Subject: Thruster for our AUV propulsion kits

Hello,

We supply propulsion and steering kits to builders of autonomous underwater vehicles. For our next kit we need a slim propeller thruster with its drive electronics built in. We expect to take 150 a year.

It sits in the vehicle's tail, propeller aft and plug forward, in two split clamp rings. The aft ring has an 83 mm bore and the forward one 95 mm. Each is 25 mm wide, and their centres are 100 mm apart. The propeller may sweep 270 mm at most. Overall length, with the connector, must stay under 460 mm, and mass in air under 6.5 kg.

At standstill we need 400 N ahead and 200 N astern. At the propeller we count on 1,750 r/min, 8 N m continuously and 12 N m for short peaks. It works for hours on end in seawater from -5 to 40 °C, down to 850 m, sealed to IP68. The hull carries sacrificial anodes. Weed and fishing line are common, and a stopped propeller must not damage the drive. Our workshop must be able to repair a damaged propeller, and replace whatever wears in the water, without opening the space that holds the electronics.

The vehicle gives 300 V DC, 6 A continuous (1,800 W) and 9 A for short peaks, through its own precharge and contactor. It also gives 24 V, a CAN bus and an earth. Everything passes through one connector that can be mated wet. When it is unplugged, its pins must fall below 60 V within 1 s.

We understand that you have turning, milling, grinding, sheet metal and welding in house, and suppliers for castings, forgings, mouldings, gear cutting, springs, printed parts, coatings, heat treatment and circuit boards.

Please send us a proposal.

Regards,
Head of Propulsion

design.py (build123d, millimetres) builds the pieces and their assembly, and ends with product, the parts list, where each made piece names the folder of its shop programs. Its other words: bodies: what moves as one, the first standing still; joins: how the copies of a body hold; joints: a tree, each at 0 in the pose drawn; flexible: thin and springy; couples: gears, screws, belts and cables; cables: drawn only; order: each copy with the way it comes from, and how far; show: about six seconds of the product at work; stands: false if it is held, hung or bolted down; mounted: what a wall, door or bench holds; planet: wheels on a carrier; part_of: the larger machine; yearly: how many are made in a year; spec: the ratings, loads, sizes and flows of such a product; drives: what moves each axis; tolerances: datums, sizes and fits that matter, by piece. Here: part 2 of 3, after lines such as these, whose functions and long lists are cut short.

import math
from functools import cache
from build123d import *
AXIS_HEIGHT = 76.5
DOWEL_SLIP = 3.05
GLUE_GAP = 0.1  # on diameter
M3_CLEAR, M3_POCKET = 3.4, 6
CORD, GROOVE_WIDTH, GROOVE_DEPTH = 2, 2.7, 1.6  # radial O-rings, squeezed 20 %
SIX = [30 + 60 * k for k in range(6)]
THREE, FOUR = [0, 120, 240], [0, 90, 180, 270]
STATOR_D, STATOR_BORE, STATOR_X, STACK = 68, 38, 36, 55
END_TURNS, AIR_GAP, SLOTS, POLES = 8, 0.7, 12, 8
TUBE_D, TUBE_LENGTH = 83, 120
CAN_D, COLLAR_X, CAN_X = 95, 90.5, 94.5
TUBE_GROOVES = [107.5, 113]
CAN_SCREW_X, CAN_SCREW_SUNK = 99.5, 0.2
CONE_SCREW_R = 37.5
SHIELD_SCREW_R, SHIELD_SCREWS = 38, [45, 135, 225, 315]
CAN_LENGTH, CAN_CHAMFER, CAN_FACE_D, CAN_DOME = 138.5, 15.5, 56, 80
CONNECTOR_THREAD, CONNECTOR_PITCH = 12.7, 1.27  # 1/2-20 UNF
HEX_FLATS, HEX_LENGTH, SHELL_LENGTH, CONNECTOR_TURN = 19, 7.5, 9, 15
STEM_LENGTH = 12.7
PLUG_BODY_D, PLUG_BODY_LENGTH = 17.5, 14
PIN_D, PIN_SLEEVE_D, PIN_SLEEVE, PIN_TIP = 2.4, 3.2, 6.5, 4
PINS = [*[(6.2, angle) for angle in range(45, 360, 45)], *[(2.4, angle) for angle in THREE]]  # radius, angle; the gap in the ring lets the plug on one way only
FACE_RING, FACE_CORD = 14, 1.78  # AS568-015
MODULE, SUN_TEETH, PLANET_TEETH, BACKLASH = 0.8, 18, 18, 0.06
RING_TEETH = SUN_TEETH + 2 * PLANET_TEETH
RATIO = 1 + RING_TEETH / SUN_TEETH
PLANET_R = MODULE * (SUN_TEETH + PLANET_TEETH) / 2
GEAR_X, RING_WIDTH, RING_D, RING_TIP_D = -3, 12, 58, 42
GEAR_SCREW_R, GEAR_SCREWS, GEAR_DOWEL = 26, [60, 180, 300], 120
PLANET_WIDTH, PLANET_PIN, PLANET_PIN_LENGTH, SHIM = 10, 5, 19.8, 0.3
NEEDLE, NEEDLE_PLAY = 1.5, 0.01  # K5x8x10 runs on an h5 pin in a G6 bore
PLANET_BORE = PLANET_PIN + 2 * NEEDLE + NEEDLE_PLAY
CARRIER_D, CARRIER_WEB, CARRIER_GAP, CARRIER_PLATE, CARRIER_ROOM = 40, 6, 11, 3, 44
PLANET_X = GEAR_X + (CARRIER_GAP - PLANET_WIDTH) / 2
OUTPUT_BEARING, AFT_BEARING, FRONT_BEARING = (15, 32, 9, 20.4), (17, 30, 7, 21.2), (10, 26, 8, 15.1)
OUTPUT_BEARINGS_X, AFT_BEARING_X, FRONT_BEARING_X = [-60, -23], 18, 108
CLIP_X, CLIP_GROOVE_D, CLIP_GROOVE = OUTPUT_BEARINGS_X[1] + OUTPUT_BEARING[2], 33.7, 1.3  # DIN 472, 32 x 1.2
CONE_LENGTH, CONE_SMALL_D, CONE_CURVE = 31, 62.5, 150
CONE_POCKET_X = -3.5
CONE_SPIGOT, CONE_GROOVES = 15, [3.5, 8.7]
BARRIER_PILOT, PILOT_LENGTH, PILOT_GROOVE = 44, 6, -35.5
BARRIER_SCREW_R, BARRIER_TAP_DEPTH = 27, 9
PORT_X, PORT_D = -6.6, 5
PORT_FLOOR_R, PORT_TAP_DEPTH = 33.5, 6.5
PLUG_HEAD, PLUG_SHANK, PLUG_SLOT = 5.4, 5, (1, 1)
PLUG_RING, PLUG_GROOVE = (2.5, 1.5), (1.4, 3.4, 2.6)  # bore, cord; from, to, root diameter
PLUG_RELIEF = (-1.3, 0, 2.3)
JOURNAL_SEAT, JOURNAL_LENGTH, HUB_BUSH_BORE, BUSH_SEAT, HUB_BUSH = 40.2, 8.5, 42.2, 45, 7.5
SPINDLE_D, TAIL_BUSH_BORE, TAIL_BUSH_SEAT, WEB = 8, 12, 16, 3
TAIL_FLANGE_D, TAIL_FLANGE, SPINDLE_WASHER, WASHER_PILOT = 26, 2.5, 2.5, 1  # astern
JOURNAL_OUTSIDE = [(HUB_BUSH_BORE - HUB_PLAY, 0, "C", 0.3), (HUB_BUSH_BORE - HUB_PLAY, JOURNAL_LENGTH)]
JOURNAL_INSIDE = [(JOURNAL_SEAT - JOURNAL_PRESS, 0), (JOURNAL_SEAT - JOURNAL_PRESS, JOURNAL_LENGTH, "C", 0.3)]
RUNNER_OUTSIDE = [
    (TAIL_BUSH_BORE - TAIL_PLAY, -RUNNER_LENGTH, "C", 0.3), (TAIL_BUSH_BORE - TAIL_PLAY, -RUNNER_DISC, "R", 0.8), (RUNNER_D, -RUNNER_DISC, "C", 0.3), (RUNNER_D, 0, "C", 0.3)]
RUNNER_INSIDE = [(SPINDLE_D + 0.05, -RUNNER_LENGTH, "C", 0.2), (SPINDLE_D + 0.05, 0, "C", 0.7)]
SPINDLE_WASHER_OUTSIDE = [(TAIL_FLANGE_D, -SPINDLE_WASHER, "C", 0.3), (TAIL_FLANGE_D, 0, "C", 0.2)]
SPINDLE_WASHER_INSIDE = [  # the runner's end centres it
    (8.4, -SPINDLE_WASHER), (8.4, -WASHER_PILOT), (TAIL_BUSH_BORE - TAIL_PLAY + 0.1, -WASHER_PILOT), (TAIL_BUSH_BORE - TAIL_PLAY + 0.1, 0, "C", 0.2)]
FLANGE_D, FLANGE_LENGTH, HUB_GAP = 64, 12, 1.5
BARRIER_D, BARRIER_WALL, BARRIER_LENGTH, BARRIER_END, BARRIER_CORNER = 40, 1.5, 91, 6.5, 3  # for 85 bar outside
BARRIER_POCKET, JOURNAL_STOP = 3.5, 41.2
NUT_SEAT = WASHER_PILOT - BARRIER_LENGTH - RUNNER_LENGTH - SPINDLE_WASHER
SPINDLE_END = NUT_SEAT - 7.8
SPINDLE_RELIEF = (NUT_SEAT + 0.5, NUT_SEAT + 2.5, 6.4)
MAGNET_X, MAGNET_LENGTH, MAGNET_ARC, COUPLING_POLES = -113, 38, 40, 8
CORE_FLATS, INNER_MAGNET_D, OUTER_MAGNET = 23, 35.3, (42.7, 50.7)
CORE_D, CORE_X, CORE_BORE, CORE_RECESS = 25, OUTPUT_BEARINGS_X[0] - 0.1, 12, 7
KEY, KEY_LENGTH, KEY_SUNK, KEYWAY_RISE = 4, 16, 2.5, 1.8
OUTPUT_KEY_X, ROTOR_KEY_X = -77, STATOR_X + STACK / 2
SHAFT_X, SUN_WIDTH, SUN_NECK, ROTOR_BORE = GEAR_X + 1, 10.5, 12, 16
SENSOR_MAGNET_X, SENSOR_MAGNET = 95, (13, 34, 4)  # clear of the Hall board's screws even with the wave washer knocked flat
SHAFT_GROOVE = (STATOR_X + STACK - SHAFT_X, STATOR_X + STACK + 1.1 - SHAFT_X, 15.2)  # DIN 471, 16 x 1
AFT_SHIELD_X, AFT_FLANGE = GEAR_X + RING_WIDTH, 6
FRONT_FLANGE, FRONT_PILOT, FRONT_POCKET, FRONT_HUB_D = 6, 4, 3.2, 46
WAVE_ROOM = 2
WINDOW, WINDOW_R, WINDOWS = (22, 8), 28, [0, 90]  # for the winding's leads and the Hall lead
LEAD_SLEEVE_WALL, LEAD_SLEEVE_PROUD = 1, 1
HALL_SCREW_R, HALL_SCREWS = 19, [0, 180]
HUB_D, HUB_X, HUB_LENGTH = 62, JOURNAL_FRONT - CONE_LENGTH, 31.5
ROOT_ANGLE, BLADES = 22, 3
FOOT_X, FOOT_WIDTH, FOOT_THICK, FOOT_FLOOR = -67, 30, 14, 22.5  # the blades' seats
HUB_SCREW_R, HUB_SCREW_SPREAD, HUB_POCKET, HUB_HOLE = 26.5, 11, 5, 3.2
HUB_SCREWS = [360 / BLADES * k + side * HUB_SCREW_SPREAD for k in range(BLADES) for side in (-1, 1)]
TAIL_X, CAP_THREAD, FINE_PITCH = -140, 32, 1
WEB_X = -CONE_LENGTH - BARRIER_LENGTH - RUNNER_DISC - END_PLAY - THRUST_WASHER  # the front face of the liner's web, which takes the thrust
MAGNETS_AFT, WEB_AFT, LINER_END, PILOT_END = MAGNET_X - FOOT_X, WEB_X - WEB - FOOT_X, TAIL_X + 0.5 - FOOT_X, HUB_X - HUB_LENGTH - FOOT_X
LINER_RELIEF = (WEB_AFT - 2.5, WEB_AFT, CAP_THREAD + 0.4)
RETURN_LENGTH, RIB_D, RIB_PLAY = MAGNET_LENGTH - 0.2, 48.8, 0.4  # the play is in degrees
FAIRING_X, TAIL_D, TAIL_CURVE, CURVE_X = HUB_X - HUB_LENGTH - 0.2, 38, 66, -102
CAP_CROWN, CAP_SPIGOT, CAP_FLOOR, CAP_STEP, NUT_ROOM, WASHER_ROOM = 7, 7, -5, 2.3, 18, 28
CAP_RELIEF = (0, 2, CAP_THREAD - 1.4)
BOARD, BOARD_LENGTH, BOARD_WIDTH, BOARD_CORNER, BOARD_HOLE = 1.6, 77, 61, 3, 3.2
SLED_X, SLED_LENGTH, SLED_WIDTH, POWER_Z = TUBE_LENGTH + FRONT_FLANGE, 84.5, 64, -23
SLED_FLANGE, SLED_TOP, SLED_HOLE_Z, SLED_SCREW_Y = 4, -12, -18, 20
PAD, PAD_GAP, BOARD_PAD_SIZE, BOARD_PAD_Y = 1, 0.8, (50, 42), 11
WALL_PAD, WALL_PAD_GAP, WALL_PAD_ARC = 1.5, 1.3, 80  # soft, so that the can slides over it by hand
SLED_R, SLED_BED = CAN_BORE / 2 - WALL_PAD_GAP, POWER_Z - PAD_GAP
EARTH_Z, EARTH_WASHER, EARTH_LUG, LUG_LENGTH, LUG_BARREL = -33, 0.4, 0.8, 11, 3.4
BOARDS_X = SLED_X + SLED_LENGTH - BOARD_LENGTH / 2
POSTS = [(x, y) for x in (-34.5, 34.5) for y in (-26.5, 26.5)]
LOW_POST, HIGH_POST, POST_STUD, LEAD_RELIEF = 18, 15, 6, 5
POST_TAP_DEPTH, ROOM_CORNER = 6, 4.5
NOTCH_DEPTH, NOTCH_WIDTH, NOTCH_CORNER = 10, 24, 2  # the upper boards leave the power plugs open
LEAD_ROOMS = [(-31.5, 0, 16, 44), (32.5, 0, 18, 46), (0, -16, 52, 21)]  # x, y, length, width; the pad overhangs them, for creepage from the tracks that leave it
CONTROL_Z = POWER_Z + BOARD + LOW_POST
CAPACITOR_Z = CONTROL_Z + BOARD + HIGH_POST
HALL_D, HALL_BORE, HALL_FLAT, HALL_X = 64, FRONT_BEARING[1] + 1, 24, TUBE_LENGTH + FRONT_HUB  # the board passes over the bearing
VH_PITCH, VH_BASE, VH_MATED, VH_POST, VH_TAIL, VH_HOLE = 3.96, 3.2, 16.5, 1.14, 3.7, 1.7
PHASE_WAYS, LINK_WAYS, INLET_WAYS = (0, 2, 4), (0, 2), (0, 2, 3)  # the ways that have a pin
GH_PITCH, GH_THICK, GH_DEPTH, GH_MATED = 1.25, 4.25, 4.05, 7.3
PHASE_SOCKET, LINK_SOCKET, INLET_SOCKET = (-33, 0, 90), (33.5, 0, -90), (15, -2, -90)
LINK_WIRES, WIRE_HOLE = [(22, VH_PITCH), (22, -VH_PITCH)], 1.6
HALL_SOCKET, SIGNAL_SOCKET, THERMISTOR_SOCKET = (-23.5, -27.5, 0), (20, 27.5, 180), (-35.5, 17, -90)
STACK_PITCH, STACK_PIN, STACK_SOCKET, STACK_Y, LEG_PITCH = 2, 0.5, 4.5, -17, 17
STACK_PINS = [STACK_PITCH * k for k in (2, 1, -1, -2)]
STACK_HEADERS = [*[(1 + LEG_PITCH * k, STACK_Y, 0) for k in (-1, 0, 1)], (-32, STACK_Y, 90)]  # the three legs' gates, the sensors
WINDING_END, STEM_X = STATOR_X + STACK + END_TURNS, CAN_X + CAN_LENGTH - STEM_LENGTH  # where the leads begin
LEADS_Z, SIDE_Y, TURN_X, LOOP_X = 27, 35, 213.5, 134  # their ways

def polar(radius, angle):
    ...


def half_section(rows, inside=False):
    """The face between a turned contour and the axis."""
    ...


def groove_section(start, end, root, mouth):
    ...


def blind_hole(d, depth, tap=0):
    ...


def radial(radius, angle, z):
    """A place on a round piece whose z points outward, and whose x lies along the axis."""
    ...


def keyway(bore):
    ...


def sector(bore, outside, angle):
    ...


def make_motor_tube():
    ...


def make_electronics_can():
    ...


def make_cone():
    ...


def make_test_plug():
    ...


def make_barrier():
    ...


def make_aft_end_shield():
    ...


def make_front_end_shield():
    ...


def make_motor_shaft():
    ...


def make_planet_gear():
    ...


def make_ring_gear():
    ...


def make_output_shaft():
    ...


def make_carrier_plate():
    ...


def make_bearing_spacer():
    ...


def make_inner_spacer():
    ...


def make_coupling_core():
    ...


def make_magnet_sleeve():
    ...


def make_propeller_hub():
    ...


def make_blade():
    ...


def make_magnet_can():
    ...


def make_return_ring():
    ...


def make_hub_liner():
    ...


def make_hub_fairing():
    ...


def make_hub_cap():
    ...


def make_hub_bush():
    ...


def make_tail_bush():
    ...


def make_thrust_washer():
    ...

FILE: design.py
def make_journal_sleeve():
    with BuildPart() as sleeve:
        revolve(half_section(JOURNAL_OUTSIDE), Axis.Z)
        revolve(half_section(JOURNAL_INSIDE, inside=True), Axis.Z, mode=Mode.SUBTRACT)
    return sleeve.part


def make_thrust_runner():
    with BuildPart() as runner:
        revolve(half_section(RUNNER_OUTSIDE), Axis.Z)
        revolve(half_section(RUNNER_INSIDE, inside=True), Axis.Z, mode=Mode.SUBTRACT)
    return runner.part


def make_spindle_washer():
    with BuildPart() as washer:
        revolve(half_section(SPINDLE_WASHER_OUTSIDE), Axis.Z)
        revolve(half_section(SPINDLE_WASHER_INSIDE, inside=True), Axis.Z, mode=Mode.SUBTRACT)
    return washer.part


# ---------------------------------------------------------------- electronics

def make_board_carrier():
    """z = 0 on the axis, x = 0 on the end shield."""
    middle, low = BOARDS_X - SLED_X, (Align.CENTER, Align.MAX)
    with BuildPart() as carrier:
        with BuildSketch(Plane.YZ):
            Circle(SLED_R)
            with Locations((0, SLED_TOP)):
                Rectangle(SLED_WIDTH, SLED_R, align=low, mode=Mode.INTERSECT)
        extrude(amount=SLED_LENGTH)
        with BuildSketch(Plane.XY.offset(POWER_Z)):
            with Locations((SLED_FLANGE, 0)):
                Rectangle(SLED_LENGTH, 2 * SLED_WIDTH, align=(Align.MIN, Align.CENTER))
        extrude(amount=SLED_R, mode=Mode.SUBTRACT)
        with BuildSketch(Plane.XY.offset(POWER_Z)):  # bed for the thermal pad
            with Locations((middle, 0)):
                Rectangle(BOARD_PAD_SIZE[0] + 2, 2 * SLED_WIDTH)
        extrude(amount=-PAD_GAP, mode=Mode.SUBTRACT)
        with BuildSketch(Plane.XY.offset(POWER_Z)):  # rooms for the sockets' leads
            for x, y, length, width in LEAD_ROOMS:
                with Locations((middle + x, y)):
                    RectangleRounded(length, width, ROOM_CORNER)
        extrude(amount=-LEAD_RELIEF, mode=Mode.SUBTRACT)
        with Locations(*[(middle + x, y, POWER_Z) for x, y in POSTS]):
            add(blind_hole(3, POST_TAP_DEPTH, tap=3), mode=Mode.SUBTRACT)
        with Locations(*[Plane.YZ.location * Pos(y, SLED_HOLE_Z) for y in (-SLED_SCREW_Y, SLED_SCREW_Y)]):
            Hole(M3_CLEAR / 2, SLED_FLANGE)
        with Locations(Plane.YZ.location * Pos(0, SLED_HOLE_Z)):
            Hole(DOWEL_SLIP / 2, SLED_FLANGE)
        with Locations(Plane.YZ.offset(SLED_LENGTH).location * Pos(0, EARTH_Z)):
            add(blind_hole(3, POST_TAP_DEPTH, tap=3), mode=Mode.SUBTRACT)
    return carrier.part


def vh_posts(ways):
    return [VH_PITCH * (way - ways[-1] / 2) for way in ways]


def vh_pins(socket, ways):
    x, y, turn = socket
    return [Vector(x, y) + Vector(*polar(along, turn)) for along in vh_posts(ways)]


def make_stack_board(notched, leads=()):
    with BuildPart() as board:
        with BuildSketch():
            RectangleRounded(BOARD_LENGTH, BOARD_WIDTH, BOARD_CORNER)
            with Locations(*POSTS):
                Circle(BOARD_HOLE / 2, mode=Mode.SUBTRACT)
            for places, d in leads:
                with Locations(*places):
                    Circle(d / 2, mode=Mode.SUBTRACT)
            if notched:
                with GridLocations(BOARD_LENGTH, 0, 2, 1):
                    RectangleRounded(2 * NOTCH_DEPTH, NOTCH_WIDTH, NOTCH_CORNER, mode=Mode.SUBTRACT)
        extrude(amount=BOARD)
    return board.part


def make_power_board():
    return make_stack_board(notched=False, leads=[(vh_pins(PHASE_SOCKET, PHASE_WAYS) + vh_pins(LINK_SOCKET, LINK_WAYS), VH_HOLE)])


def make_control_board():
    return make_stack_board(notched=True)


def make_capacitor_board():
    return make_stack_board(notched=True, leads=[(vh_pins(INLET_SOCKET, INLET_WAYS), VH_HOLE), (LINK_WIRES, WIRE_HOLE)])


def make_hall_board():
    """Its sensors face the magnet ring; the flat lets the phase leads by."""
    with BuildPart() as board:
        with BuildSketch():
            Circle(HALL_D / 2)
            Circle(HALL_BORE / 2, mode=Mode.SUBTRACT)
            with Locations((HALL_FLAT, 0)):
                Rectangle(HALL_D, HALL_D, align=(Align.MIN, Align.CENTER), mode=Mode.SUBTRACT)
            with Locations(*[polar(HALL_SCREW_R, angle) for angle in HALL_SCREWS]):
                Circle(BOARD_HOLE / 2, mode=Mode.SUBTRACT)
        extrude(amount=BOARD)
    return board.part


# ---------------------------------------------------------------- bought parts

def make_ring(bore, outside, length, edge=0.0):
    with BuildPart() as ring:
        with BuildSketch():
            Circle(outside / 2)
            Circle(bore / 2, mode=Mode.SUBTRACT)
        extrude(amount=length)
        if edge:
            chamfer(ring.edges().filter_by(GeomType.CIRCLE), edge)
    return ring.part


def make_inner_ring(bearing):
    return make_ring(bearing[0], bearing[3], bearing[2], 0.3)


def make_outer_ring(bearing):
    return make_ring(bearing[3] + 0.1, bearing[1], bearing[2], 0.3)


def make_cap_screw(d, length):
    head, key = {3: (5.5, 2.5), 5: (8.5, 4)}[d]
    with BuildPart() as screw:
        revolve(half_section([(d, -length, "C", 0.12 * d), (d, 0), (head, 0), (head, d, "C", 0.1 * d)]), Axis.Z)
        with BuildSketch(Plane.XY.offset(d)):
            RegularPolygon(key / 2, 6, major_radius=False)
        extrude(amount=-0.55 * d, mode=Mode.SUBTRACT)
    return screw.part


def make_countersunk_screw(length):
    with BuildPart() as screw:
        revolve(half_section([(3, -length, "C", 0.3), (3, -1.86), (6.72, 0)]), Axis.Z)
        with BuildSketch():
            RegularPolygon(1, 6, major_radius=False)
        extrude(amount=-1.3, mode=Mode.SUBTRACT)
    return screw.part


def make_nut():
    with BuildPart() as nut:
        with BuildSketch():
            RegularPolygon(13 / 2, 6, major_radius=False)
        extrude(amount=6.8)
        revolve(half_section([(13, 0), (15.1, 0.8), (15.1, 6), (13, 6.8)]), Axis.Z, mode=Mode.INTERSECT)
        Hole(4)
    return nut.part


def make_dowel(d, length):
    with BuildPart() as dowel:
        revolve(half_section([(d, 0, "C", d / 10), (d, length, "C", d / 10)]), Axis.Z)
    return dowel.part


def make_key():
    with BuildPart() as key:
        with BuildSketch():
            SlotOverall(KEY_LENGTH, KEY)
        extrude(amount=KEY)
    return key.part


def make_o_ring(bore, cord):
    with BuildPart() as ring:
        Torus((bore + cord) / 2, cord / 2)
    return ring.part


def make_circlip(groove_d, free_d, thickness, lug_r):
    """A split ring from its groove's floor to its free edge, with two eyes for the pliers."""
    with BuildPart() as clip:
        with BuildSketch():
            add(sector(*sorted((groove_d, free_d)), 320))
            with Locations(*[polar(lug_r, angle) for angle in (-156, 156)]):
                Circle(abs(groove_d / 2 - lug_r) - 0.1)
                Circle(0.85, mode=Mode.SUBTRACT)
        extrude(amount=thickness)
    return clip.part


def make_wave_washer():
    rise, wire = (WAVE_ROOM - 0.3) / 2 + 0.15, 0.3
    rims = [Edge.make_spline([(*polar(d / 2, a), rise * math.cos(math.radians(3 * a))) for a in range(0, 360, 15)], periodic=True) for d in (20, 25.4)]
    with BuildPart() as washer:
        add(Solid.extrude(Face.make_surface_from_curves(*rims).translate((0, 0, (WAVE_ROOM - wire) / 2)), (0, 0, wire)))
    return washer.part


def make_needle_cage():
    with BuildPart() as cage:
        add(make_ring(PLANET_PIN + 0.8, PLANET_BORE - 0.8, PLANET_WIDTH - 0.2))
        with Locations((0, 0, 1)), PolarLocations((PLANET_PIN + PLANET_BORE) / 4, 9):
            Cylinder(NEEDLE / 2, PLANET_WIDTH - 2.2, align=(Align.CENTER, Align.CENTER, Align.MIN))
    return cage.part


def make_inner_magnet():
    with BuildPart() as magnet:
        extrude(sector(CORE_BORE, INNER_MAGNET_D, MAGNET_ARC), MAGNET_LENGTH)
        split(bisect_by=Plane.YZ.offset((CORE_FLATS + GLUE_GAP) / 2))
    return magnet.part


def make_outer_magnet():
    with BuildPart() as magnet:
        extrude(sector(*OUTER_MAGNET, MAGNET_ARC), MAGNET_LENGTH)
    return magnet.part


def make_stator():
    with BuildPart() as stator:
        with BuildSketch():
            Circle(STATOR_D / 2)
            Circle(STATOR_BORE / 2, mode=Mode.SUBTRACT)
            with PolarLocations(0, SLOTS):
                add(sector(STATOR_BORE + 3, STATOR_D - 9, 18), mode=Mode.SUBTRACT)
            with PolarLocations(STATOR_BORE / 2, SLOTS):
                Rectangle(4, 1.6, mode=Mode.SUBTRACT)
        extrude(amount=STACK)
        chamfer(stator.edges().filter_by(GeomType.CIRCLE).group_by(SortBy.RADIUS)[-1], 0.4)
    return stator.part


def make_winding():
    with BuildPart() as winding:
        with BuildSketch():
            with PolarLocations(0, SLOTS):
                add(sector(STATOR_BORE + 3.2, STATOR_D - 9.2, 17.5))
        extrude(amount=STACK)
        for z in (-END_TURNS, STACK):
            with Locations((0, 0, z)):
                add(make_ring(STATOR_BORE + 2, STATOR_D - 6, END_TURNS, 0.5))
    return winding.part


def make_rotor():
    outside = STATOR_BORE - 2 * AIR_GAP
    with BuildPart() as rotor:
        with BuildSketch():
            Circle(outside / 2 - 3)
            with PolarLocations(0, POLES):
                add(sector(outside - 7, outside, 41))
            Circle(ROTOR_BORE / 2, mode=Mode.SUBTRACT)
            add(keyway(ROTOR_BORE), mode=Mode.SUBTRACT)
        extrude(amount=STACK)
    return rotor.part


def make_connector_shell():
    with BuildPart() as shell:
        with BuildSketch():
            RegularPolygon(HEX_FLATS / 2, 6, major_radius=False)
        extrude(amount=HEX_LENGTH)
        revolve(half_section([(HEX_FLATS, 0), (HEX_FLATS + 3, 0.8), (HEX_FLATS + 3, HEX_LENGTH - 0.8), (HEX_FLATS, HEX_LENGTH)]), Axis.Z, mode=Mode.INTERSECT)
        revolve(half_section([(CONNECTOR_THREAD, -STEM_LENGTH, "C", 0.8), (CONNECTOR_THREAD, 0), (PLUG_BODY_D, 0), (PLUG_BODY_D, SHELL_LENGTH)]), Axis.Z)
        revolve(groove_section(0, 0.8 * FACE_CORD, FACE_RING - 0.7, FACE_RING + 2 * FACE_CORD + 0.3), Axis.Z, mode=Mode.SUBTRACT)
    return shell.part


def make_connector_body():
    with BuildPart() as body:
        revolve(half_section([(PLUG_BODY_D, 0), (PLUG_BODY_D, PLUG_BODY_LENGTH, "C", 0.4)]), Axis.Z)
        with BuildSketch(Plane.XY.offset(PLUG_BODY_LENGTH)):
            with Locations(*[polar(*pin) for pin in PINS]):
                Circle(PIN_SLEEVE_D / 2)
        extrude(amount=PIN_SLEEVE)
    return body.part


def make_connector_pin():
    with BuildPart() as pin:
        revolve(half_section([(PIN_D, 0), (PIN_D, PIN_TIP, "R", 0.8)]), Axis.Z)
    return pin.part


def make_post(length):
    """Hexagon spacer, M3 stud below and M3 hole above."""
    with BuildPart() as post:
        with BuildSketch():
            RegularPolygon(5.5 / 2, 6, major_radius=False)
        extrude(amount=length)
        Cylinder(1.5, POST_STUD, align=(Align.CENTER, Align.CENTER, Align.MAX))
        with Locations((0, 0, length)):
            Hole(1.5, 7)
    return post.part


def make_vh_socket(ways):
    """Base, square posts and the wall whose lug takes the plug's latch."""
    length, low = VH_PITCH * (ways[-1] + 1), (Align.CENTER, Align.MIN, Align.MIN)
    with BuildPart() as socket:
        with Locations((0, -4.8, 0)):
            Box(length, 8.5, VH_BASE, align=low)
        with Locations(*[(along, 0, -VH_TAIL) for along in vh_posts(ways)]):
            Box(VH_POST, VH_POST, VH_TAIL + 10.9, align=(Align.CENTER, Align.CENTER, Align.MIN))
        with BuildSketch(Plane.YZ):
            Polygon((2.7, 0), (3.7, 0), (3.7, 8), (4.2, 8), (3.7, 9.4), (2.7, 9.4), align=None)
        extrude(amount=length / 2 - 0.75, both=True)
    return socket.part


def make_vh_plug(ways):
    with BuildPart() as plug:
        with Locations((0, -3.7, VH_BASE)):
            Box(VH_PITCH * (ways[-1] + 1), 6.3, VH_MATED - VH_BASE, align=(Align.CENTER, Align.MIN, Align.MIN))
        with Locations(*[(along, 0) for along in vh_posts(ways)]):
            Box(VH_POST, VH_POST, 2 * 11.5, mode=Mode.SUBTRACT)
        with BuildSketch(Plane.YZ):  # latch
            Polygon((2, 13.5), (4.3, 13.5), (4.3, 7.95), (3.8, 7.95), (4.3, 6), (5.1, 6), (5.1, 14.5), (2, 14.5), align=None)
        extrude(amount=3, both=True)
    return plug.part


def make_gh_socket(poles):
    """A shroud that opens toward +z, with a lug for the plug's latch."""
    width, low = GH_PITCH * (poles - 1) + 4.5, (Align.CENTER, Align.CENTER, Align.MIN)
    with BuildPart() as socket:
        Box(width, GH_THICK, GH_DEPTH, align=low)
        with Locations((0, 0, 1)):
            Box(width - 1.9, GH_THICK - 1.2, GH_DEPTH, align=low, mode=Mode.SUBTRACT)
        with BuildSketch(Plane.YZ), Locations((GH_THICK / 2, GH_DEPTH)):
            Polygon((0, 0), (0, -1), (0.4, -1), align=None)
        extrude(amount=1, both=True)
    return socket.part


def make_gh_plug(poles):
    with BuildPart() as plug:
        with Locations((0, 0, 1)):
            Box(GH_PITCH * (poles - 1) + 2.5, GH_THICK - 1.3, GH_MATED - 1, align=(Align.CENTER, Align.CENTER, Align.MIN))
        with BuildSketch(Plane.YZ), Locations((GH_THICK / 2, GH_DEPTH)):  # latch
            Polygon((-1, 2.5), (0.45, 2.5), (0.45, -1.05), (0.05, -1.05), (0.45, -2), (0.85, -2), (0.85, 3), (-1, 3), align=None)
        extrude(amount=1, both=True)
    return plug.part


def make_stack_header():
    """One row along y; the middle pin is left out, for creepage."""
    with BuildPart() as header:
        add(make_slab(STACK_PITCH, 5 * STACK_PITCH, STACK_PITCH))
        with Locations(*[(0, y) for y in STACK_PINS]):
            Box(STACK_PIN, STACK_PIN, LOW_POST - 1, align=(Align.CENTER, Align.CENTER, Align.MIN))
    return header.part


def make_stack_socket():
    with BuildPart() as socket:
        add(make_slab(STACK_PITCH, 5 * STACK_PITCH, STACK_SOCKET))
        with Locations(*[(0, y) for y in STACK_PINS]):
            Box(STACK_PIN + 0.1, STACK_PIN + 0.1, 2 * (STACK_SOCKET - 0.5), mode=Mode.SUBTRACT)
    return socket.part


def make_slab(length, width, height, edge=0.0):
    with BuildPart() as slab:
        Box(length, width, height, align=(Align.CENTER, Align.CENTER, Align.MIN))
        if edge:
            fillet(slab.edges(), edge)
    return slab.part


def make_lead_sleeve():
    """Round tube as it lies flattened in a window of the end shield."""
    with BuildPart() as sleeve:
        with BuildSketch():
            SlotOverall(*WINDOW, rotation=90)
            SlotOverall(*[size - 2 * LEAD_SLEEVE_WALL for size in WINDOW], rotation=90, mode=Mode.SUBTRACT)
        extrude(amount=FRONT_PILOT + FRONT_FLANGE + 2 * LEAD_SLEEVE_PROUD)
    return sleeve.part


def make_earth_lug():
    """Eye, tongue along x, and crimp barrel."""
    with BuildPart() as lug:
        with BuildSketch():
            Circle(3)
            Rectangle(LUG_LENGTH, 3, align=(Align.MIN, Align.CENTER))
            Circle(BOARD_HOLE / 2, mode=Mode.SUBTRACT)
        extrude(amount=EARTH_LUG)
        with BuildSketch(Plane.YZ.offset(LUG_LENGTH)), Locations((0, LUG_BARREL / 2 + 0.1)):
            Circle(LUG_BARREL / 2)
        extrude(amount=-5)
    return lug.part


def make_wall_pad():
    with BuildPart() as pad:
        extrude(sector(2 * SLED_R, 2 * (SLED_R + WALL_PAD), WALL_PAD_ARC), SLED_LENGTH - 4)
    return pad.part


def on_axis(x=0.0, angle=0.0, radius=0.0):
    """Where a round piece stands: its z along the axis at station x, turned by angle and moved out by radius."""
    return Plane((x, 0, AXIS_HEIGHT), x_dir=(0, 0, 1), z_dir=(1, 0, 0)).location * Rot(0, 0, angle) * Pos(radius, 0, 0)


def in_can(x, y, z):
    return Pos(x, y, AXIS_HEIGHT + z)


def on_board(z, x, y, turn=0):
    return in_can(BOARDS_X + x, y, z + BOARD) * Rot(0, 0, turn)


AFT, LYING = Rot(180, 0, 0), Pos(0, GH_DEPTH / 2, GH_THICK / 2) * Rot(90, 0, 0)
PHASE_AT, LINK_AT, INLET_AT = on_board(POWER_Z, *PHASE_SOCKET), on_board(POWER_Z, *LINK_SOCKET), on_board(CAPACITOR_Z, *INLET_SOCKET)
HALL_AT, SIGNAL_AT, THERMISTOR_AT = [on_board(CONTROL_Z, *socket) * LYING for socket in (HALL_SOCKET, SIGNAL_SOCKET, THERMISTOR_SOCKET)]
SENSORS_AT = on_axis(HALL_X, WINDOWS[1], WINDOW_R) * Rot(0, 0, -90)
EARTH_AT = on_axis(SLED_X + SLED_LENGTH) * Pos(EARTH_Z, 0) * Rot(0, 0, 90)

if __name__ == "__main__":
    screw = {length: make_cap_screw(3, length) for length in (6, 10, 16, 22, 25)}
    can_screw, dowel, key = make_countersunk_screw(8), make_dowel(3, 10), make_key()
    blade, planet = make_blade(), make_planet_gear()
    planet_pin, cage, shim = make_dowel(PLANET_PIN, PLANET_PIN_LENGTH), make_needle_cage(), make_ring(PLANET_PIN + 0.1, 10, SHIM)
    output_inner, output_outer = make_inner_ring(OUTPUT_BEARING), make_outer_ring(OUTPUT_BEARING)
    inner_magnet, outer_magnet, contact = make_inner_magnet(), make_outer_magnet(), make_connector_pin()
    cone_ring, can_ring = make_o_ring(62, CORD), make_o_ring(83, CORD)
    low_post, high_post = make_post(LOW_POST), make_post(HIGH_POST)
    stack_header, stack_socket = make_stack_header(), make_stack_socket()
    hall_plug, lead_sleeve = make_gh_plug(5), make_lead_sleeve()
    poles = [360 / COUPLING_POLES * k for k in range(COUPLING_POLES)]

    can_face, port = CAN_X + CAN_LENGTH, on_axis() * radial(PORT_FLOOR_R, 0, PORT_X)
    nut_x = NUT_SEAT - CONE_LENGTH
    assembly = Compound(children=[
        on_axis() * make_motor_tube(),  # Motor tube-1
        on_axis(STATOR_X) * make_stator(),  # Motor stator-1
        on_axis(STATOR_X) * make_winding(),  # Motor winding-1
        on_axis(SHAFT_X) * make_motor_shaft(),  # Motor shaft-1
        on_axis(STATOR_X) * make_rotor(),  # Motor rotor-1
        on_axis() * radial(ROTOR_BORE / 2 - KEY_SUNK, 0, ROTOR_KEY_X) * key,  # Key-1
        on_axis(STATOR_X + STACK) * make_circlip(SHAFT_GROOVE[2], 19.6, 1, 9.6),  # Rotor circlip-1
        on_axis(SENSOR_MAGNET_X) * make_ring(*SENSOR_MAGNET),  # Sensor magnet-1
        on_axis(AFT_BEARING_X) * make_inner_ring(AFT_BEARING),  # Aft bearing inner ring-1
        on_axis(AFT_BEARING_X) * make_outer_ring(AFT_BEARING),  # Aft bearing outer ring-1
        on_axis(FRONT_BEARING_X) * make_inner_ring(FRONT_BEARING),  # Front bearing inner ring-1
        on_axis(FRONT_BEARING_X) * make_outer_ring(FRONT_BEARING),  # Front bearing outer ring-1
        on_axis(FRONT_BEARING_X + FRONT_BEARING[2]) * make_wave_washer(),  # Wave washer-1
        on_axis(TUBE_LENGTH) * make_front_end_shield(),  # Front end shield-1
        *[on_axis(SLED_X - FRONT_POCKET, a, SHIELD_SCREW_R) * screw[10] for a in SHIELD_SCREWS],  # Shield screw
        *[on_axis(TUBE_LENGTH - FRONT_PILOT - LEAD_SLEEVE_PROUD, a, WINDOW_R) * lead_sleeve for a in WINDOWS],  # Lead sleeve
        on_axis(HALL_X) * AFT * make_hall_board(),  # Hall board-1
        *[on_axis(HALL_X - BOARD, a, HALL_SCREW_R) * AFT * screw[6] for a in HALL_SCREWS],  # Board screw
        on_axis() * make_cone(),  # Cone-1
        *[on_axis(CONE_POCKET_X, a, CONE_SCREW_R) * AFT * screw[10] for a in SIX],  # Cone screw
        *[on_axis(z + GROOVE_WIDTH / 2) * cone_ring for z in CONE_GROOVES],  # Cone O-ring
        port * make_test_plug(),  # Test plug-1
        port * Pos(0, 0, (PLUG_GROOVE[0] + PLUG_GROOVE[1]) / 2) * make_o_ring(*PLUG_RING),  # Plug O-ring-1
        *[on_axis(x) * output_inner for x in OUTPUT_BEARINGS_X],  # Output bearing inner ring
        *[on_axis(x) * output_outer for x in OUTPUT_BEARINGS_X],  # Output bearing outer ring
        on_axis(OUTPUT_BEARINGS_X[0] + OUTPUT_BEARING[2]) * make_bearing_spacer(),  # Bearing spacer-1
        on_axis(OUTPUT_BEARINGS_X[0] + OUTPUT_BEARING[2]) * make_inner_spacer(),  # Inner spacer-1
        on_axis(CLIP_X) * make_circlip(CLIP_GROOVE_D, 27.4, 1.2, 13.6),  # Bearing circlip-1
        on_axis(GEAR_X) * make_ring_gear(),  # Ring gear-1
        on_axis(GEAR_X - 5, GEAR_DOWEL, GEAR_SCREW_R) * dowel,  # Dowel-1
        on_axis(AFT_SHIELD_X) * make_aft_end_shield(),  # Aft end shield-1
        *[on_axis(AFT_SHIELD_X + AFT_FLANGE, a, GEAR_SCREW_R) * screw[25] for a in GEAR_SCREWS],  # Gear screw
        on_axis(GEAR_X) * make_output_shaft(),  # Output shaft-1
        *[on_axis(GEAR_X - CARRIER_WEB, a, PLANET_R) * planet_pin for a in THREE],  # Planet pin
        *[on_axis(PLANET_X, a, PLANET_R) * Rot(0, 0, 180 / PLANET_TEETH) * planet for a in THREE],  # Planet gear
        *[on_axis(PLANET_X + 0.1, a, PLANET_R) * cage for a in THREE],  # Needle cage
        *[on_axis(x, a, PLANET_R) * shim for x in (GEAR_X, GEAR_X + CARRIER_GAP - SHIM) for a in THREE],  # Planet shim
        on_axis(GEAR_X + CARRIER_GAP) * make_carrier_plate(),  # Carrier plate-1
        on_axis() * radial(CORE_BORE / 2 - KEY_SUNK, 0, OUTPUT_KEY_X) * key,  # Key-2
        on_axis(MAGNET_X) * make_coupling_core(),  # Coupling core-1
        *[on_axis(MAGNET_X, a) * inner_magnet for a in poles],  # Inner magnet
        on_axis(MAGNET_X) * make_magnet_sleeve(),  # Magnet sleeve-1
        on_axis(MAGNET_X + CORE_RECESS) * AFT * make_ring(5.3, 15, 1.2),  # Core washer-1
        on_axis(MAGNET_X + CORE_RECESS - 1.2) * AFT * make_cap_screw(5, 12),  # Core screw with thread lock-1
        on_axis(-CONE_LENGTH) * make_barrier(),  # Barrier-1
        on_axis(PILOT_GROOVE + GROOVE_WIDTH / 2) * make_o_ring(40, CORD),  # Barrier O-ring-1
        *[on_axis(BARRIER_POCKET - FLANGE_LENGTH - CONE_LENGTH, a, BARRIER_SCREW_R) * AFT * screw[16] for a in SIX],  # Barrier screw
        on_axis(HUB_X - JOURNAL_LENGTH) * make_journal_sleeve(),  # Journal sleeve-1
        on_axis(-CONE_LENGTH - BARRIER_LENGTH) * make_thrust_runner(),  # Thrust runner-1
        on_axis(HUB_X, ROOT_ANGLE) * make_propeller_hub(),  # Propeller hub-1
        *[on_axis(FOOT_X, ROOT_ANGLE + 360 / BLADES * k) * blade for k in range(BLADES)],  # Propeller blade
        *[on_axis(HUB_X - HUB_POCKET, ROOT_ANGLE + a, HUB_SCREW_R) * screw[22] for a in HUB_SCREWS],  # Hub screw with thread lock
        on_axis(HUB_X - HUB_BUSH) * make_hub_bush(),  # Hub bush-1
        on_axis(FOOT_X, ROOT_ANGLE) * make_magnet_can(),  # Magnet can-1
        on_axis(MAGNET_X + MAGNET_LENGTH - RETURN_LENGTH) * make_return_ring(),  # Return ring-1
        *[on_axis(MAGNET_X, a) * outer_magnet for a in poles],  # Outer magnet
        on_axis(FOOT_X) * make_hub_liner(),  # Hub liner-1
        on_axis(FAIRING_X) * make_hub_fairing(),  # Hub fairing-1
        on_axis(WEB_X - WEB) * make_tail_bush(),  # Tail bush-1
        on_axis(WEB_X) * make_thrust_washer(),  # Thrust washer-1
        on_axis(nut_x + SPINDLE_WASHER) * make_spindle_washer(),  # Spindle washer-1
        on_axis(nut_x) * AFT * make_nut(),  # Spindle nut with thread lock-1
        on_axis(TAIL_X) * make_hub_cap(),  # Hub cap-1
        in_can(SLED_X, 0, 0) * make_board_carrier(),  # Board carrier-1
        in_can(SLED_X - 6, 0, SLED_HOLE_Z) * Rot(0, 90, 0) * dowel,  # Dowel-2
        *[in_can(SLED_X + SLED_FLANGE, y, SLED_HOLE_Z) * Rot(0, 90, 0) * screw[10] for y in (-SLED_SCREW_Y, SLED_SCREW_Y)],  # Carrier screw
        on_axis(SLED_X + 2, 180) * make_wall_pad(),  # Wall thermal pad-1
        in_can(BOARDS_X, BOARD_PAD_Y, SLED_BED) * make_slab(*BOARD_PAD_SIZE, PAD),  # Board thermal pad-1
        in_can(BOARDS_X, 0, POWER_Z) * make_power_board(),  # Power board-1
        *[in_can(BOARDS_X + x, y, POWER_Z + BOARD) * low_post for x, y in POSTS],  # Long spacer
        in_can(BOARDS_X, 0, CONTROL_Z) * make_control_board(),  # Control board-1
        *[in_can(BOARDS_X + x, y, CONTROL_Z + BOARD) * high_post for x, y in POSTS],  # Short spacer
        in_can(BOARDS_X, 0, CAPACITOR_Z) * make_capacitor_board(),  # Capacitor board-1
        *[in_can(BOARDS_X + x, y, CAPACITOR_Z + BOARD) * screw[6] for x, y in POSTS],  # Board screw
        *[on_board(POWER_Z, *place) * stack_header for place in STACK_HEADERS],  # Stack header
        *[on_board(CONTROL_Z - BOARD - STACK_SOCKET, *place) * stack_socket for place in STACK_HEADERS],  # Stack socket
        PHASE_AT * make_vh_socket(PHASE_WAYS),  # Phase socket-1
        PHASE_AT * make_vh_plug(PHASE_WAYS),  # Phase plug-1
        LINK_AT * make_vh_socket(LINK_WAYS),  # Bus socket-1
        LINK_AT * make_vh_plug(LINK_WAYS),  # Bus plug-1
        INLET_AT * make_vh_socket(INLET_WAYS),  # Inlet socket-1
        INLET_AT * make_vh_plug(INLET_WAYS),  # Inlet plug-1
        EARTH_AT * make_ring(BOARD_HOLE, 6, EARTH_WASHER),  # Earth washer-1
        EARTH_AT * Pos(0, 0, EARTH_WASHER) * make_earth_lug(),  # Earth lug-1
        EARTH_AT * Pos(0, 0, EARTH_WASHER + EARTH_LUG) * screw[6],  # Earth screw-1
        SENSORS_AT * make_gh_socket(5),  # Sensor socket-1
        HALL_AT * make_gh_socket(5),  # Hall socket-1
        *[place * hall_plug for place in (SENSORS_AT, HALL_AT)],  # Hall plug
        SIGNAL_AT * make_gh_socket(4),  # Signal socket-1
        SIGNAL_AT * make_gh_plug(4),  # Signal plug-1
        THERMISTOR_AT * make_gh_socket(2),  # Thermistor socket-1
        THERMISTOR_AT * make_gh_plug(2),  # Thermistor plug-1
        on_axis(SLED_X, 270, 30) * make_slab(14, 22, 5, 2),  # Desiccant-1
        on_axis(CAN_X) * make_electronics_can(),  # Electronics can-1
        *[on_axis(z + GROOVE_WIDTH / 2) * can_ring for z in TUBE_GROOVES],  # Can O-ring
        *[on_axis() * radial(CAN_D / 2 - CAN_SCREW_SUNK, a, CAN_SCREW_X) * can_screw for a in SIX],  # Can screw
        on_axis(can_face, CONNECTOR_TURN) * make_connector_shell(),  # Connector shell-1
        on_axis(can_face + SHELL_LENGTH, CONNECTOR_TURN) * make_connector_body(),  # Connector body-1
        *[on_axis(can_face + SHELL_LENGTH + PLUG_BODY_LENGTH + PIN_SLEEVE, CONNECTOR_TURN + a, r) * contact for r, a in PINS],  # Connector pin
        on_axis(can_face + 0.4 * FACE_CORD) * make_o_ring(FACE_RING, FACE_CORD),  # Connector O-ring-1
    ])


# ---------------------------------------------------------------- the product

def copies(name, count, first=1):
    return [f"{name}-{k}" for k in range(first, first + count)]


def thread(male, d, pitch, start, end):
    return {"male": male, "d": d, "pitch": pitch, "from": [0, 0, start], "to": [0, 0, end]}


def made(folder, material, finish, **more):
    return {"folder": folder, "material": material, "finish": finish, **more}


def put(names, way=None, travel=0):
    names = [names] if isinstance(names, str) else names
    return {"put": names, **({"from": way, "travel": travel} if way else {})}


def seat(d, z, size):
    """A bearing's seat on a round piece."""
    return {"at": [0, d / 2, z], "size": size, "position": 0.03, "ra": 0.8}


def outward(angle):
    up, toward_viewer = polar(1, angle)
    return [0, -toward_viewer, up]


def spot(x, angle=0.0, radius=0.0):
    return list(on_axis(x, angle, radius).position)


FORWARD, ASTERN, ABOVE, BELOW = [1, 0, 0], [-1, 0, 0], [0, 0, 1], [0, 0, -1]
ALUMINIUM, POLYMER = "aluminium 6061-T6", "phenolic laminate"
BLACK, SILVER, DARK = "#222424 anodised aluminium", "#e4e4e6 anodised aluminium", "#574a5e anodised aluminium"
PHOSPHATED = "#45464a phosphated steel"  # manganese phosphate, which holds the grease
MOTOR = "frameless brushless motor 68 x 55, 12 slots, 8 poles, 300 V, 2.1 N m at 7000 rpm, with thermistor, commutated by Hall sensors"
CONNECTOR = "wet-mate bulkhead connector, 10 contacts in a polarised pattern, 1/2-20 UNF, 300 V 5 A a contact, earth contact bonded to the shell, with leads"
STAINLESS = {"material": "stainless steel 316", "finish": "stainless steel"}
RUBBER = {"material": "rubber NBR", "finish": "black rubber"}
RATED_TORQUE, PEAK_TORQUE, RPM, THRUST, BUS_VOLTS, WATTS = 8, 12, 1750, 400, 300, 1800
SOCKETS = {
    "Hall board-1": ["Sensor socket-1"], "Power board-1": ["Phase socket-1", "Bus socket-1", *copies("Stack header", 4)],
    "Control board-1": ["Hall socket-1", "Signal socket-1", "Thermistor socket-1", *copies("Stack socket", 4)], "Capacitor board-1": ["Inlet socket-1"]}
PLUGS = {
    "Phase plug-1": "Phase socket-1", "Bus plug-1": "Bus socket-1", "Inlet plug-1": "Inlet socket-1", "Hall plug-1": "Sensor socket-1",
    "Hall plug-2": "Hall socket-1", "Signal plug-1": "Signal socket-1", "Thermistor plug-1": "Thermistor socket-1"}


def lead(d, colour, *corners):
    """A wire through corners in the can's frame, each bent on 3.3 diameters."""
    corners = [in_can(*corner).position for corner in corners]
    ways = [(after - before).normalized() for before, after in zip(corners, corners[1:])]
    points = [(corners[0], ways[0])]
    for corner, before, after in zip(corners[1:], ways, ways[1:]):
        leg = 3.3 * d * math.tan(math.radians(before.get_angle(after)) / 2)
        points += [(corner - before * leg, before), (corner + after * leg, after)]
    points.append((corners[-1], ways[-1]))
    points = [point for k, point in enumerate(points) if k == 0 or (point[0] - points[k - 1][0]).length > 0.5]
    return {"d": d, "finish": f"{colour} rubber", "through": [["housing", list(at), list(way)] for at, way in points]}


def wire_exit(place, height, along=0.0):
    """Where a wire leaves a plug, in the can's frame."""
    return tuple((place * Pos(along, 0, height)).position - Vector(0, 0, AXIS_HEIGHT))


def gh_pins(poles):
    return [GH_PITCH * (k - (poles - 1) / 2) for k in range(poles)]


def phase_wire(colour, along):
    x, y, z = wire_exit(PHASE_AT, VH_MATED, along)
    return lead(1.7, colour, (WINDING_END, y, LEADS_Z), (x, y, LEADS_Z), (x, y, z))


def link_wire(colour, hole):
    x, y, z = wire_exit(LINK_AT, VH_MATED, -hole[1])
    start, top = BOARDS_X + hole[0], CAPACITOR_Z + 10
    return lead(1.7, colour, (start, y, CAPACITOR_Z + BOARD), (start, y, top), (x, y, top), (x, y, z))


def inlet_wire(d, colour, along, side, aside=0.0):
    """With a loop beside the boards, long enough to be plugged in before the can slides on."""
    x, y, z = wire_exit(INLET_AT, VH_MATED, along)
    over, out = z + 6.6, side * (SIDE_Y + aside)
    return lead(d, colour, (STEM_X, side * 2, 2 - aside), (TURN_X, side * 2, 2 - aside), (TURN_X, out, 9 - aside), (LOOP_X, out, 9 - aside), (LOOP_X, side * (30 + aside), 23.5),
                (x + aside, side * (27 + aside), 26), (x + aside, side * 14, over), (x, y, over), (x, y, z))


def earth_wire():
    """With the same loop, on the other side."""
    x, y, z = wire_exit(EARTH_AT, EARTH_WASHER + LUG_BARREL / 2, LUG_LENGTH)
    return lead(1.7, "green and yellow", (STEM_X, -3, -3), (TURN_X, -3, -3), (TURN_X, -SIDE_Y, -7), (LOOP_X, -SIDE_Y, -7), (LOOP_X, -SIDE_Y, -19),
                (x, -SIDE_Y, -19), (x, y - 11, z + 4), (x, y - 5, z), (x, y, z))


def signal_wire(colour, along):
    """With the same loop."""
    x, y, z = wire_exit(SIGNAL_AT, GH_MATED, along)
    low = along - 16
    return lead(0.8, colour, (STEM_X, along, -2), (TURN_X - along, along, -2), (TURN_X - along, along, low), (TURN_X - along, SIDE_Y, low), (LOOP_X + along, SIDE_Y, low),
                (LOOP_X + along, y + 6 - along, z), (x, y + 6 - along, z), (x, y, z))


def hall_wire(colour, along):
    (x0, y0, z0), (x, y, z) = wire_exit(SENSORS_AT, GH_MATED, along), wire_exit(HALL_AT, GH_MATED, along)
    return lead(0.8, colour, (x0, y0, z0), (SLED_X + 1, y0, z0), (SLED_X + 9, y - 5, z0), (x, y - 5, z0), (x, y, z))


def thermistor_wire(along):
    x, y, z = wire_exit(THERMISTOR_AT, GH_MATED, along)
    return lead(0.8, "white", (WINDING_END, 4 - along, LEADS_Z), (x - 2.7, 4 - along, LEADS_Z), (x - 2.7, y, 12), (x - 2.7, y, z), (x, y, z))


def with_sockets(name, way=ABOVE):
    """The group of a board and the sockets that are soldered to it."""
    return {"group": name, "steps": [put(f"{name}-1"), *[put(socket, BELOW if "Stack socket" in socket else way, 6) for socket in SOCKETS[f"{name}-1"]]]}


product = {
    "name": "Underwater vehicle propeller thruster",
    "yearly": 150,
    "part_of": "autonomous underwater vehicle",
    "stands": False,
    "mounted": ["Motor tube-1"],
    "pieces": {
        "Motor tube": made("motor_tube", ALUMINIUM, BLACK),
        "Electronics can": made("electronics_can", ALUMINIUM, BLACK),
        "Cone": made("cone", ALUMINIUM, SILVER, threads=[{"male": False, "d": 3, "pitch": 0.5, "from": [PORT_FLOOR_R, 0, PORT_X], "to": [PORT_FLOOR_R - PORT_TAP_DEPTH, 0, PORT_X]}]),
        "Test plug": made("test_plug", "stainless steel 316", "blackened steel", threads=[thread(True, 3, 0.5, -PLUG_SHANK, PLUG_RELIEF[0])]),
        "Barrier": made("barrier", "titanium grade 2", "#dcdcde titanium", threads=[thread(True, SPINDLE_D, 1.25, SPINDLE_END, SPINDLE_RELIEF[0])]),
        "Aft end shield": made("aft_end_shield", ALUMINIUM, "aluminium"),
        "Front end shield": made("front_end_shield", ALUMINIUM, "aluminium"),
        "Motor shaft": made("motor_shaft", "case-hardening steel 16MnCr5", PHOSPHATED),
        "Planet gear": made("planet_gear", "case-hardening steel 16MnCr5", PHOSPHATED),
        "Ring gear": made("ring_gear", "alloy steel 42CrMo4", PHOSPHATED),
        "Output shaft": made("output_shaft", "alloy steel 42CrMo4", PHOSPHATED),
        "Carrier plate": made("carrier_plate", "alloy steel 42CrMo4", PHOSPHATED),
        "Bearing spacer": made("bearing_spacer", ALUMINIUM, "aluminium"),
        "Inner spacer": made("inner_spacer", ALUMINIUM, "aluminium"),
        "Coupling core": made("coupling_core", "free-cutting steel 11SMnPb30", "zinc steel"),
        "Magnet sleeve": made("magnet_sleeve", "stainless steel 316", "stainless steel"),
        "Propeller hub": made("propeller_hub", ALUMINIUM, SILVER),
        "Propeller blade": made("blade", ALUMINIUM, DARK),
        "Magnet can": made("magnet_can", **STAINLESS),
        "Return ring": made("return_ring", "mild steel S235", "zinc steel"),
        "Hub liner": made("hub_liner", **STAINLESS, threads=[thread(False, CAP_THREAD, FINE_PITCH, LINER_END, LINER_RELIEF[0])]),
        "Hub fairing": made("hub_fairing", ALUMINIUM, SILVER),
        "Hub cap": made("hub_cap", "acetal (POM)", "#4a4248 plastic", threads=[thread(True, CAP_THREAD, FINE_PITCH, CAP_RELIEF[1], CAP_SPIGOT)]),
        "Hub bush": made("hub_bush", POLYMER, "brown plastic"),
        "Tail bush": made("tail_bush", POLYMER, "brown plastic"),
        "Thrust washer": made("thrust_washer", POLYMER, "brown plastic"),
        "Journal sleeve": made("journal_sleeve", "stainless steel 316", "chrome"),
        "Thrust runner": made("thrust_runner", "stainless steel 316", "chrome"),
        "Spindle washer": made("spindle_washer", "stainless steel 316", "chrome"),
        "Board carrier": made("board_carrier", ALUMINIUM, "aluminium"),
        "Power board": made("power_board", "FR4", "green plastic"),
        "Control board": made("control_board", "FR4", "green plastic"),
        "Capacitor board": made("capacitor_board", "FR4", "red plastic"),
        "Hall board": made("hall_board", "FR4", "green plastic"),
        "Motor stator": {"bought": MOTOR, "material": "electrical steel M270-35A", "finish": "steel", "grams": 700},
        "Motor winding": {"bought": MOTOR, "material": "copper", "finish": "copper", "grams": 380},
        "Motor rotor": {"bought": MOTOR, "material": "steel", "finish": "nickel", "grams": 340},
        "Sensor magnet": {"bought": "bonded NdFeB ring magnet 34 x 13 x 4, 8 poles on its face", "finish": "blackened steel", "grams": 18},
        "Inner magnet": {"bought": "NdFeB N52H loaf magnet R17.65 x 6.1 x 38, 40 degrees, flat base, north and south in turn", "finish": "nickel", "grams": 17.2},
        "Outer magnet": {"bought": "NdFeB N52H arc magnet 50.7 x 42.7 x 38, 40 degrees, radial, north and south in turn", "finish": "nickel", "grams": 19},
        **{f"{name} bearing {ring} ring": {"bought": f"BEARING {size}"} for name, size in (("Aft", 6903), ("Front", 6000), ("Output", 6002)) for ring in ("inner", "outer")},  # 2Z, C3
        "Needle cage": {"bought": "needle roller cage K5x8x10", "finish": "steel", "grams": 1},
        "Planet pin": {"bought": "needle roller DIN 5402 5x19.8, sorted to h5", "material": "bearing steel 100Cr6", "finish": "steel", "grams": 3},
        "Planet shim": {"bought": "hardened shim washer DIN 988 5x10x0.3", "material": "spring steel", "finish": "steel", "grams": 0.15},
        "Wave washer": {"bought": "wave spring washer 25.4 x 20 x 0.3, 2.7 free, for 6000 bearings", "material": "spring steel", "finish": "blackened steel", "grams": 0.5, "flexible": True},
        "Rotor circlip": {"bought": "circlip DIN 471 16x1", "material": "spring steel", "finish": "blackened steel", "grams": 0.8, "flexible": True},
        "Bearing circlip": {"bought": "circlip DIN 472 32x1.2", "material": "spring steel", "finish": "blackened steel", "grams": 2.2, "flexible": True},
        "Key": {"bought": "parallel key DIN 6885 A 4x4x16", "material": "steel C45", "finish": "steel", "grams": 2},
        "Dowel": {"bought": "ISO2338 3x10"},
        "Board screw": {"bought": "ISO4762 M3x6"},
        "Shield screw": {"bought": "ISO4762 M3x10"},
        "Carrier screw": {"bought": "ISO4762 M3x10"},
        "Earth screw": {"bought": "ISO4762 M3x6"},
        "Earth washer": {"bought": "serrated lock washer DIN 6798 A M3", "material": "spring steel", "finish": "zinc steel", "grams": 0.05},
        "Earth lug": {"bought": "crimp ring terminal M3 for 18 AWG, tinned", "material": "copper", "finish": "tin", "grams": 0.5},
        "Gear screw": {"bought": "ISO4762 M3x25"},
        "Core screw with thread lock": {"bought": "ISO4762 M5x12"},
        "Core washer": {"bought": "large washer ISO 7093 M5", "finish": "zinc steel", "grams": 1.5},
        "Cone screw": {"bought": "ISO4762 M3x10", **STAINLESS},
        "Barrier screw": {"bought": "ISO4762 M3x16", **STAINLESS},
        "Hub screw with thread lock": {"bought": "ISO4762 M3x22", **STAINLESS},
        "Can screw": {"bought": "ISO10642 M3x8", **STAINLESS},
        "Spindle nut with thread lock": {"bought": "ISO4032 M8", **STAINLESS},
        "Cone O-ring": {"bought": "ORING 62x2", **RUBBER},
        "Can O-ring": {"bought": "ORING 83x2", **RUBBER},
        "Barrier O-ring": {"bought": "ORING 40x2", **RUBBER},
        "Plug O-ring": {"bought": "ORING 2.5x1.5", **RUBBER},
        "Connector O-ring": {"bought": "ORING 14x1.78", **RUBBER},
        "Connector shell": {"bought": CONNECTOR, "material": "brass", "finish": "#e8a02c brass", "grams": 38, "threads": [thread(True, CONNECTOR_THREAD, CONNECTOR_PITCH, 0, -STEM_LENGTH)]},
        "Connector body": {"bought": CONNECTOR, "material": "rubber CR", "finish": "#2c2e2e rubber", "grams": 8},
        "Connector pin": {"bought": CONNECTOR, "material": "brass", "finish": "gold", "grams": 0.15},
        **{f"{name} spacer": {"bought": f"hexagon spacer M3x{length}, male and female", "material": "brass", "finish": "brass", "grams": length / 5,
                              "threads": [thread(True, 3, 0.5, 0, -POST_STUD), thread(False, 3, 0.5, length, length - 7)]}
           for name, length in (("Long", LOW_POST), ("Short", HIGH_POST))},
        **{name: {"bought": part, "material": "PA6 V0", "finish": finish + " plastic", "grams": grams} for name, part, finish, grams in (  # PA66 and PA9T
            ("Phase socket", "JST VH header B3P5-VH, 3 poles at 7.92, 10 A", "white", 1.6), ("Phase plug", "JST VH plug VHR-5N with 3 crimp contacts", "white", 2.2),
            ("Bus socket", "JST VH header B2P3-VH, 2 poles at 7.92, 10 A", "white", 1), ("Bus plug", "JST VH plug VHR-3N with 2 crimp contacts", "white", 1.4),
            ("Inlet socket", "JST VH header B3P4-VH, 3 poles in 4 ways, 10 A", "white", 1.4), ("Inlet plug", "JST VH plug VHR-4N with 3 crimp contacts", "white", 1.9),
            ("Sensor socket", "JST GH header BM05B-GHS, top entry", "#e6dcc0", 0.2), ("Hall socket", "JST GH header SM05B-GHS, side entry", "#e6dcc0", 0.2),
            ("Hall plug", "JST GH plug GHR-05V-S with crimp contacts", "white", 0.2),
            ("Signal socket", "JST GH header SM04B-GHS, side entry", "#e6dcc0", 0.2), ("Signal plug", "JST GH plug GHR-04V-S with crimp contacts", "white", 0.2),
            ("Thermistor socket", "JST GH header SM02B-GHS, side entry", "#e6dcc0", 0.1), ("Thermistor plug", "JST GH plug GHR-02V-S with crimp contacts", "white", 0.1),
            ("Stack header", "stacking pin header 1 x 5 less its middle pin, 2 mm pitch, 17 high", "black", 0.25), ("Stack socket", "pin socket 1 x 5 less its middle contact, 2 mm pitch", "black", 0.15))},
        "Board thermal pad": {"bought": "insulating silicone thermal pad, 1 mm, 6 W/mK, 5 kV", "material": "silicone", "finish": "pink rubber", "grams": 9},
        "Wall thermal pad": {"bought": "self-adhesive silicone gap pad with a slip film, 1.5 mm, 15 Shore 00, 3 W/mK", "material": "silicone", "finish": "grey rubber", "grams": 18},
        "Lead sleeve": {"bought": "silicone tube 17 x 15, cut 12 long", "material": "silicone", "finish": "black rubber", "grams": 0.7},
        "Desiccant": {"bought": "self-adhesive silica gel sachet 1 g", "finish": "white plastic", "grams": 1.5},
    },
    "bodies": {
        "housing": ["Motor tube-1"],
        "propeller": [
            "Propeller hub-1", *copies("Propeller blade", BLADES), *copies("Hub screw with thread lock", 6), "Hub bush-1", "Magnet can-1", "Return ring-1",
            *copies("Outer magnet", COUPLING_POLES), "Hub liner-1", "Hub fairing-1", "Tail bush-1", "Thrust washer-1", "Hub cap-1"],
        "carrier": [
            "Output shaft-1", *copies("Planet pin", 3), *copies("Planet shim", 6), "Carrier plate-1", *copies("Output bearing inner ring", 2), "Inner spacer-1", "Key-2",
            "Coupling core-1", *copies("Inner magnet", COUPLING_POLES), "Magnet sleeve-1", "Core washer-1", "Core screw with thread lock-1"],
        **{f"planet {k}": [f"Planet gear-{k}", f"Needle cage-{k}"] for k in (1, 2, 3)},
        "rotor": ["Motor shaft-1", "Motor rotor-1", "Key-1", "Rotor circlip-1", "Sensor magnet-1", "Aft bearing inner ring-1", "Front bearing inner ring-1"],
    },
    "joins": [
        ["Motor stator-1", "Motor tube-1", "press"],  # shrunk in
        ["Sensor magnet-1", "Motor shaft-1", "glue"],  # in line with the rotor's poles; the drive learns the Hall offset on its first run
        ["Aft bearing inner ring-1", "Motor shaft-1", "press"],
        ["Front bearing inner ring-1", "Motor shaft-1", "press"],
        *[[ring, "Output shaft-1", "press"] for ring in copies("Output bearing inner ring", 2)],
        *[[pin, cheek, "press"] for pin in copies("Planet pin", 3) for cheek in ("Output shaft-1", "Carrier plate-1")],
        ["Dowel-1", "Cone-1", "press"],
        ["Dowel-2", "Front end shield-1", "press"],
        *[[magnet, seat, "glue"] for magnet in copies("Inner magnet", COUPLING_POLES) for seat in ("Coupling core-1", "Magnet sleeve-1")],
        *[[magnet, "Return ring-1", "glue"] for magnet in copies("Outer magnet", COUPLING_POLES)],
        ["Return ring-1", "Magnet can-1", "glue"],
        *[[magnet, "Hub liner-1", "glue"] for magnet in copies("Outer magnet", COUPLING_POLES)],  # potted in epoxy, so that the magnets back the liner against the sea; cured before welding
        ["Hub liner-1", "Magnet can-1", "weld"],  # a pulsed laser seam at each end, between copper chills, then a leak test
        ["Hub fairing-1", "Magnet can-1", "glue"],  # bedded in sealant, which keeps the sea out of the gap
        ["Hub bush-1", "Propeller hub-1", "press"],
        ["Tail bush-1", "Hub liner-1", "press"],
        ["Thrust washer-1", "Hub liner-1", "glue"],
        ["Journal sleeve-1", "Barrier-1", "press"],
        ["Wall thermal pad-1", "Board carrier-1", "glue"],
        ["Board thermal pad-1", "Board carrier-1", "glue"],  # by its own tack
        *[[sleeve, "Front end shield-1", "glue"] for sleeve in copies("Lead sleeve", 2)],
        ["Desiccant-1", "Front end shield-1", "glue"],
        *[[socket, board, "solder"] for board, sockets in SOCKETS.items() for socket in sockets],
        *[[plug, socket, "snap"] for plug, socket in PLUGS.items()],
    ],
    "joints": [
        {"name": "propeller", "type": "hinge", "on": "housing", "moves": "propeller", "at": spot(FOOT_X), "axis": FORWARD},
        {"name": "carrier", "type": "hinge", "on": "housing", "moves": "carrier", "at": spot(CLIP_X), "axis": FORWARD},
        *[{"name": f"planet {k}", "type": "hinge", "on": "carrier", "moves": f"planet {k}", "at": spot(PLANET_X + PLANET_WIDTH / 2, a, PLANET_R), "axis": FORWARD}
          for k, a in enumerate(THREE, 1)],
        {"name": "rotor", "type": "hinge", "on": "housing", "moves": "rotor", "at": spot(ROTOR_KEY_X), "axis": FORWARD},
    ],
    "couples": [
        {"follows": "carrier", "drive": "propeller", "ratio": 1, "between": ["Inner magnet-1", "Outer magnet-1"]},  # magnetic, through the barrier's wall: it has no teeth, and slips if the blades jam
        *[{"follows": f"planet {k}", "drive": "carrier", "ratio": -RING_TEETH / PLANET_TEETH, "between": [f"Planet gear-{k}", "Ring gear-1"], "planet": True} for k in (1, 2, 3)],
        {"follows": "rotor", "drive": "carrier", "ratio": RATIO, "between": ["Motor shaft-1", "Planet gear-1"], "planet": True},
    ],
    "drives": [{"joint": "propeller", "by": ["Motor stator-1", "Motor rotor-1"], "rated": RATED_TORQUE, "peak": PEAK_TORQUE, "speed": 6 * RPM}],
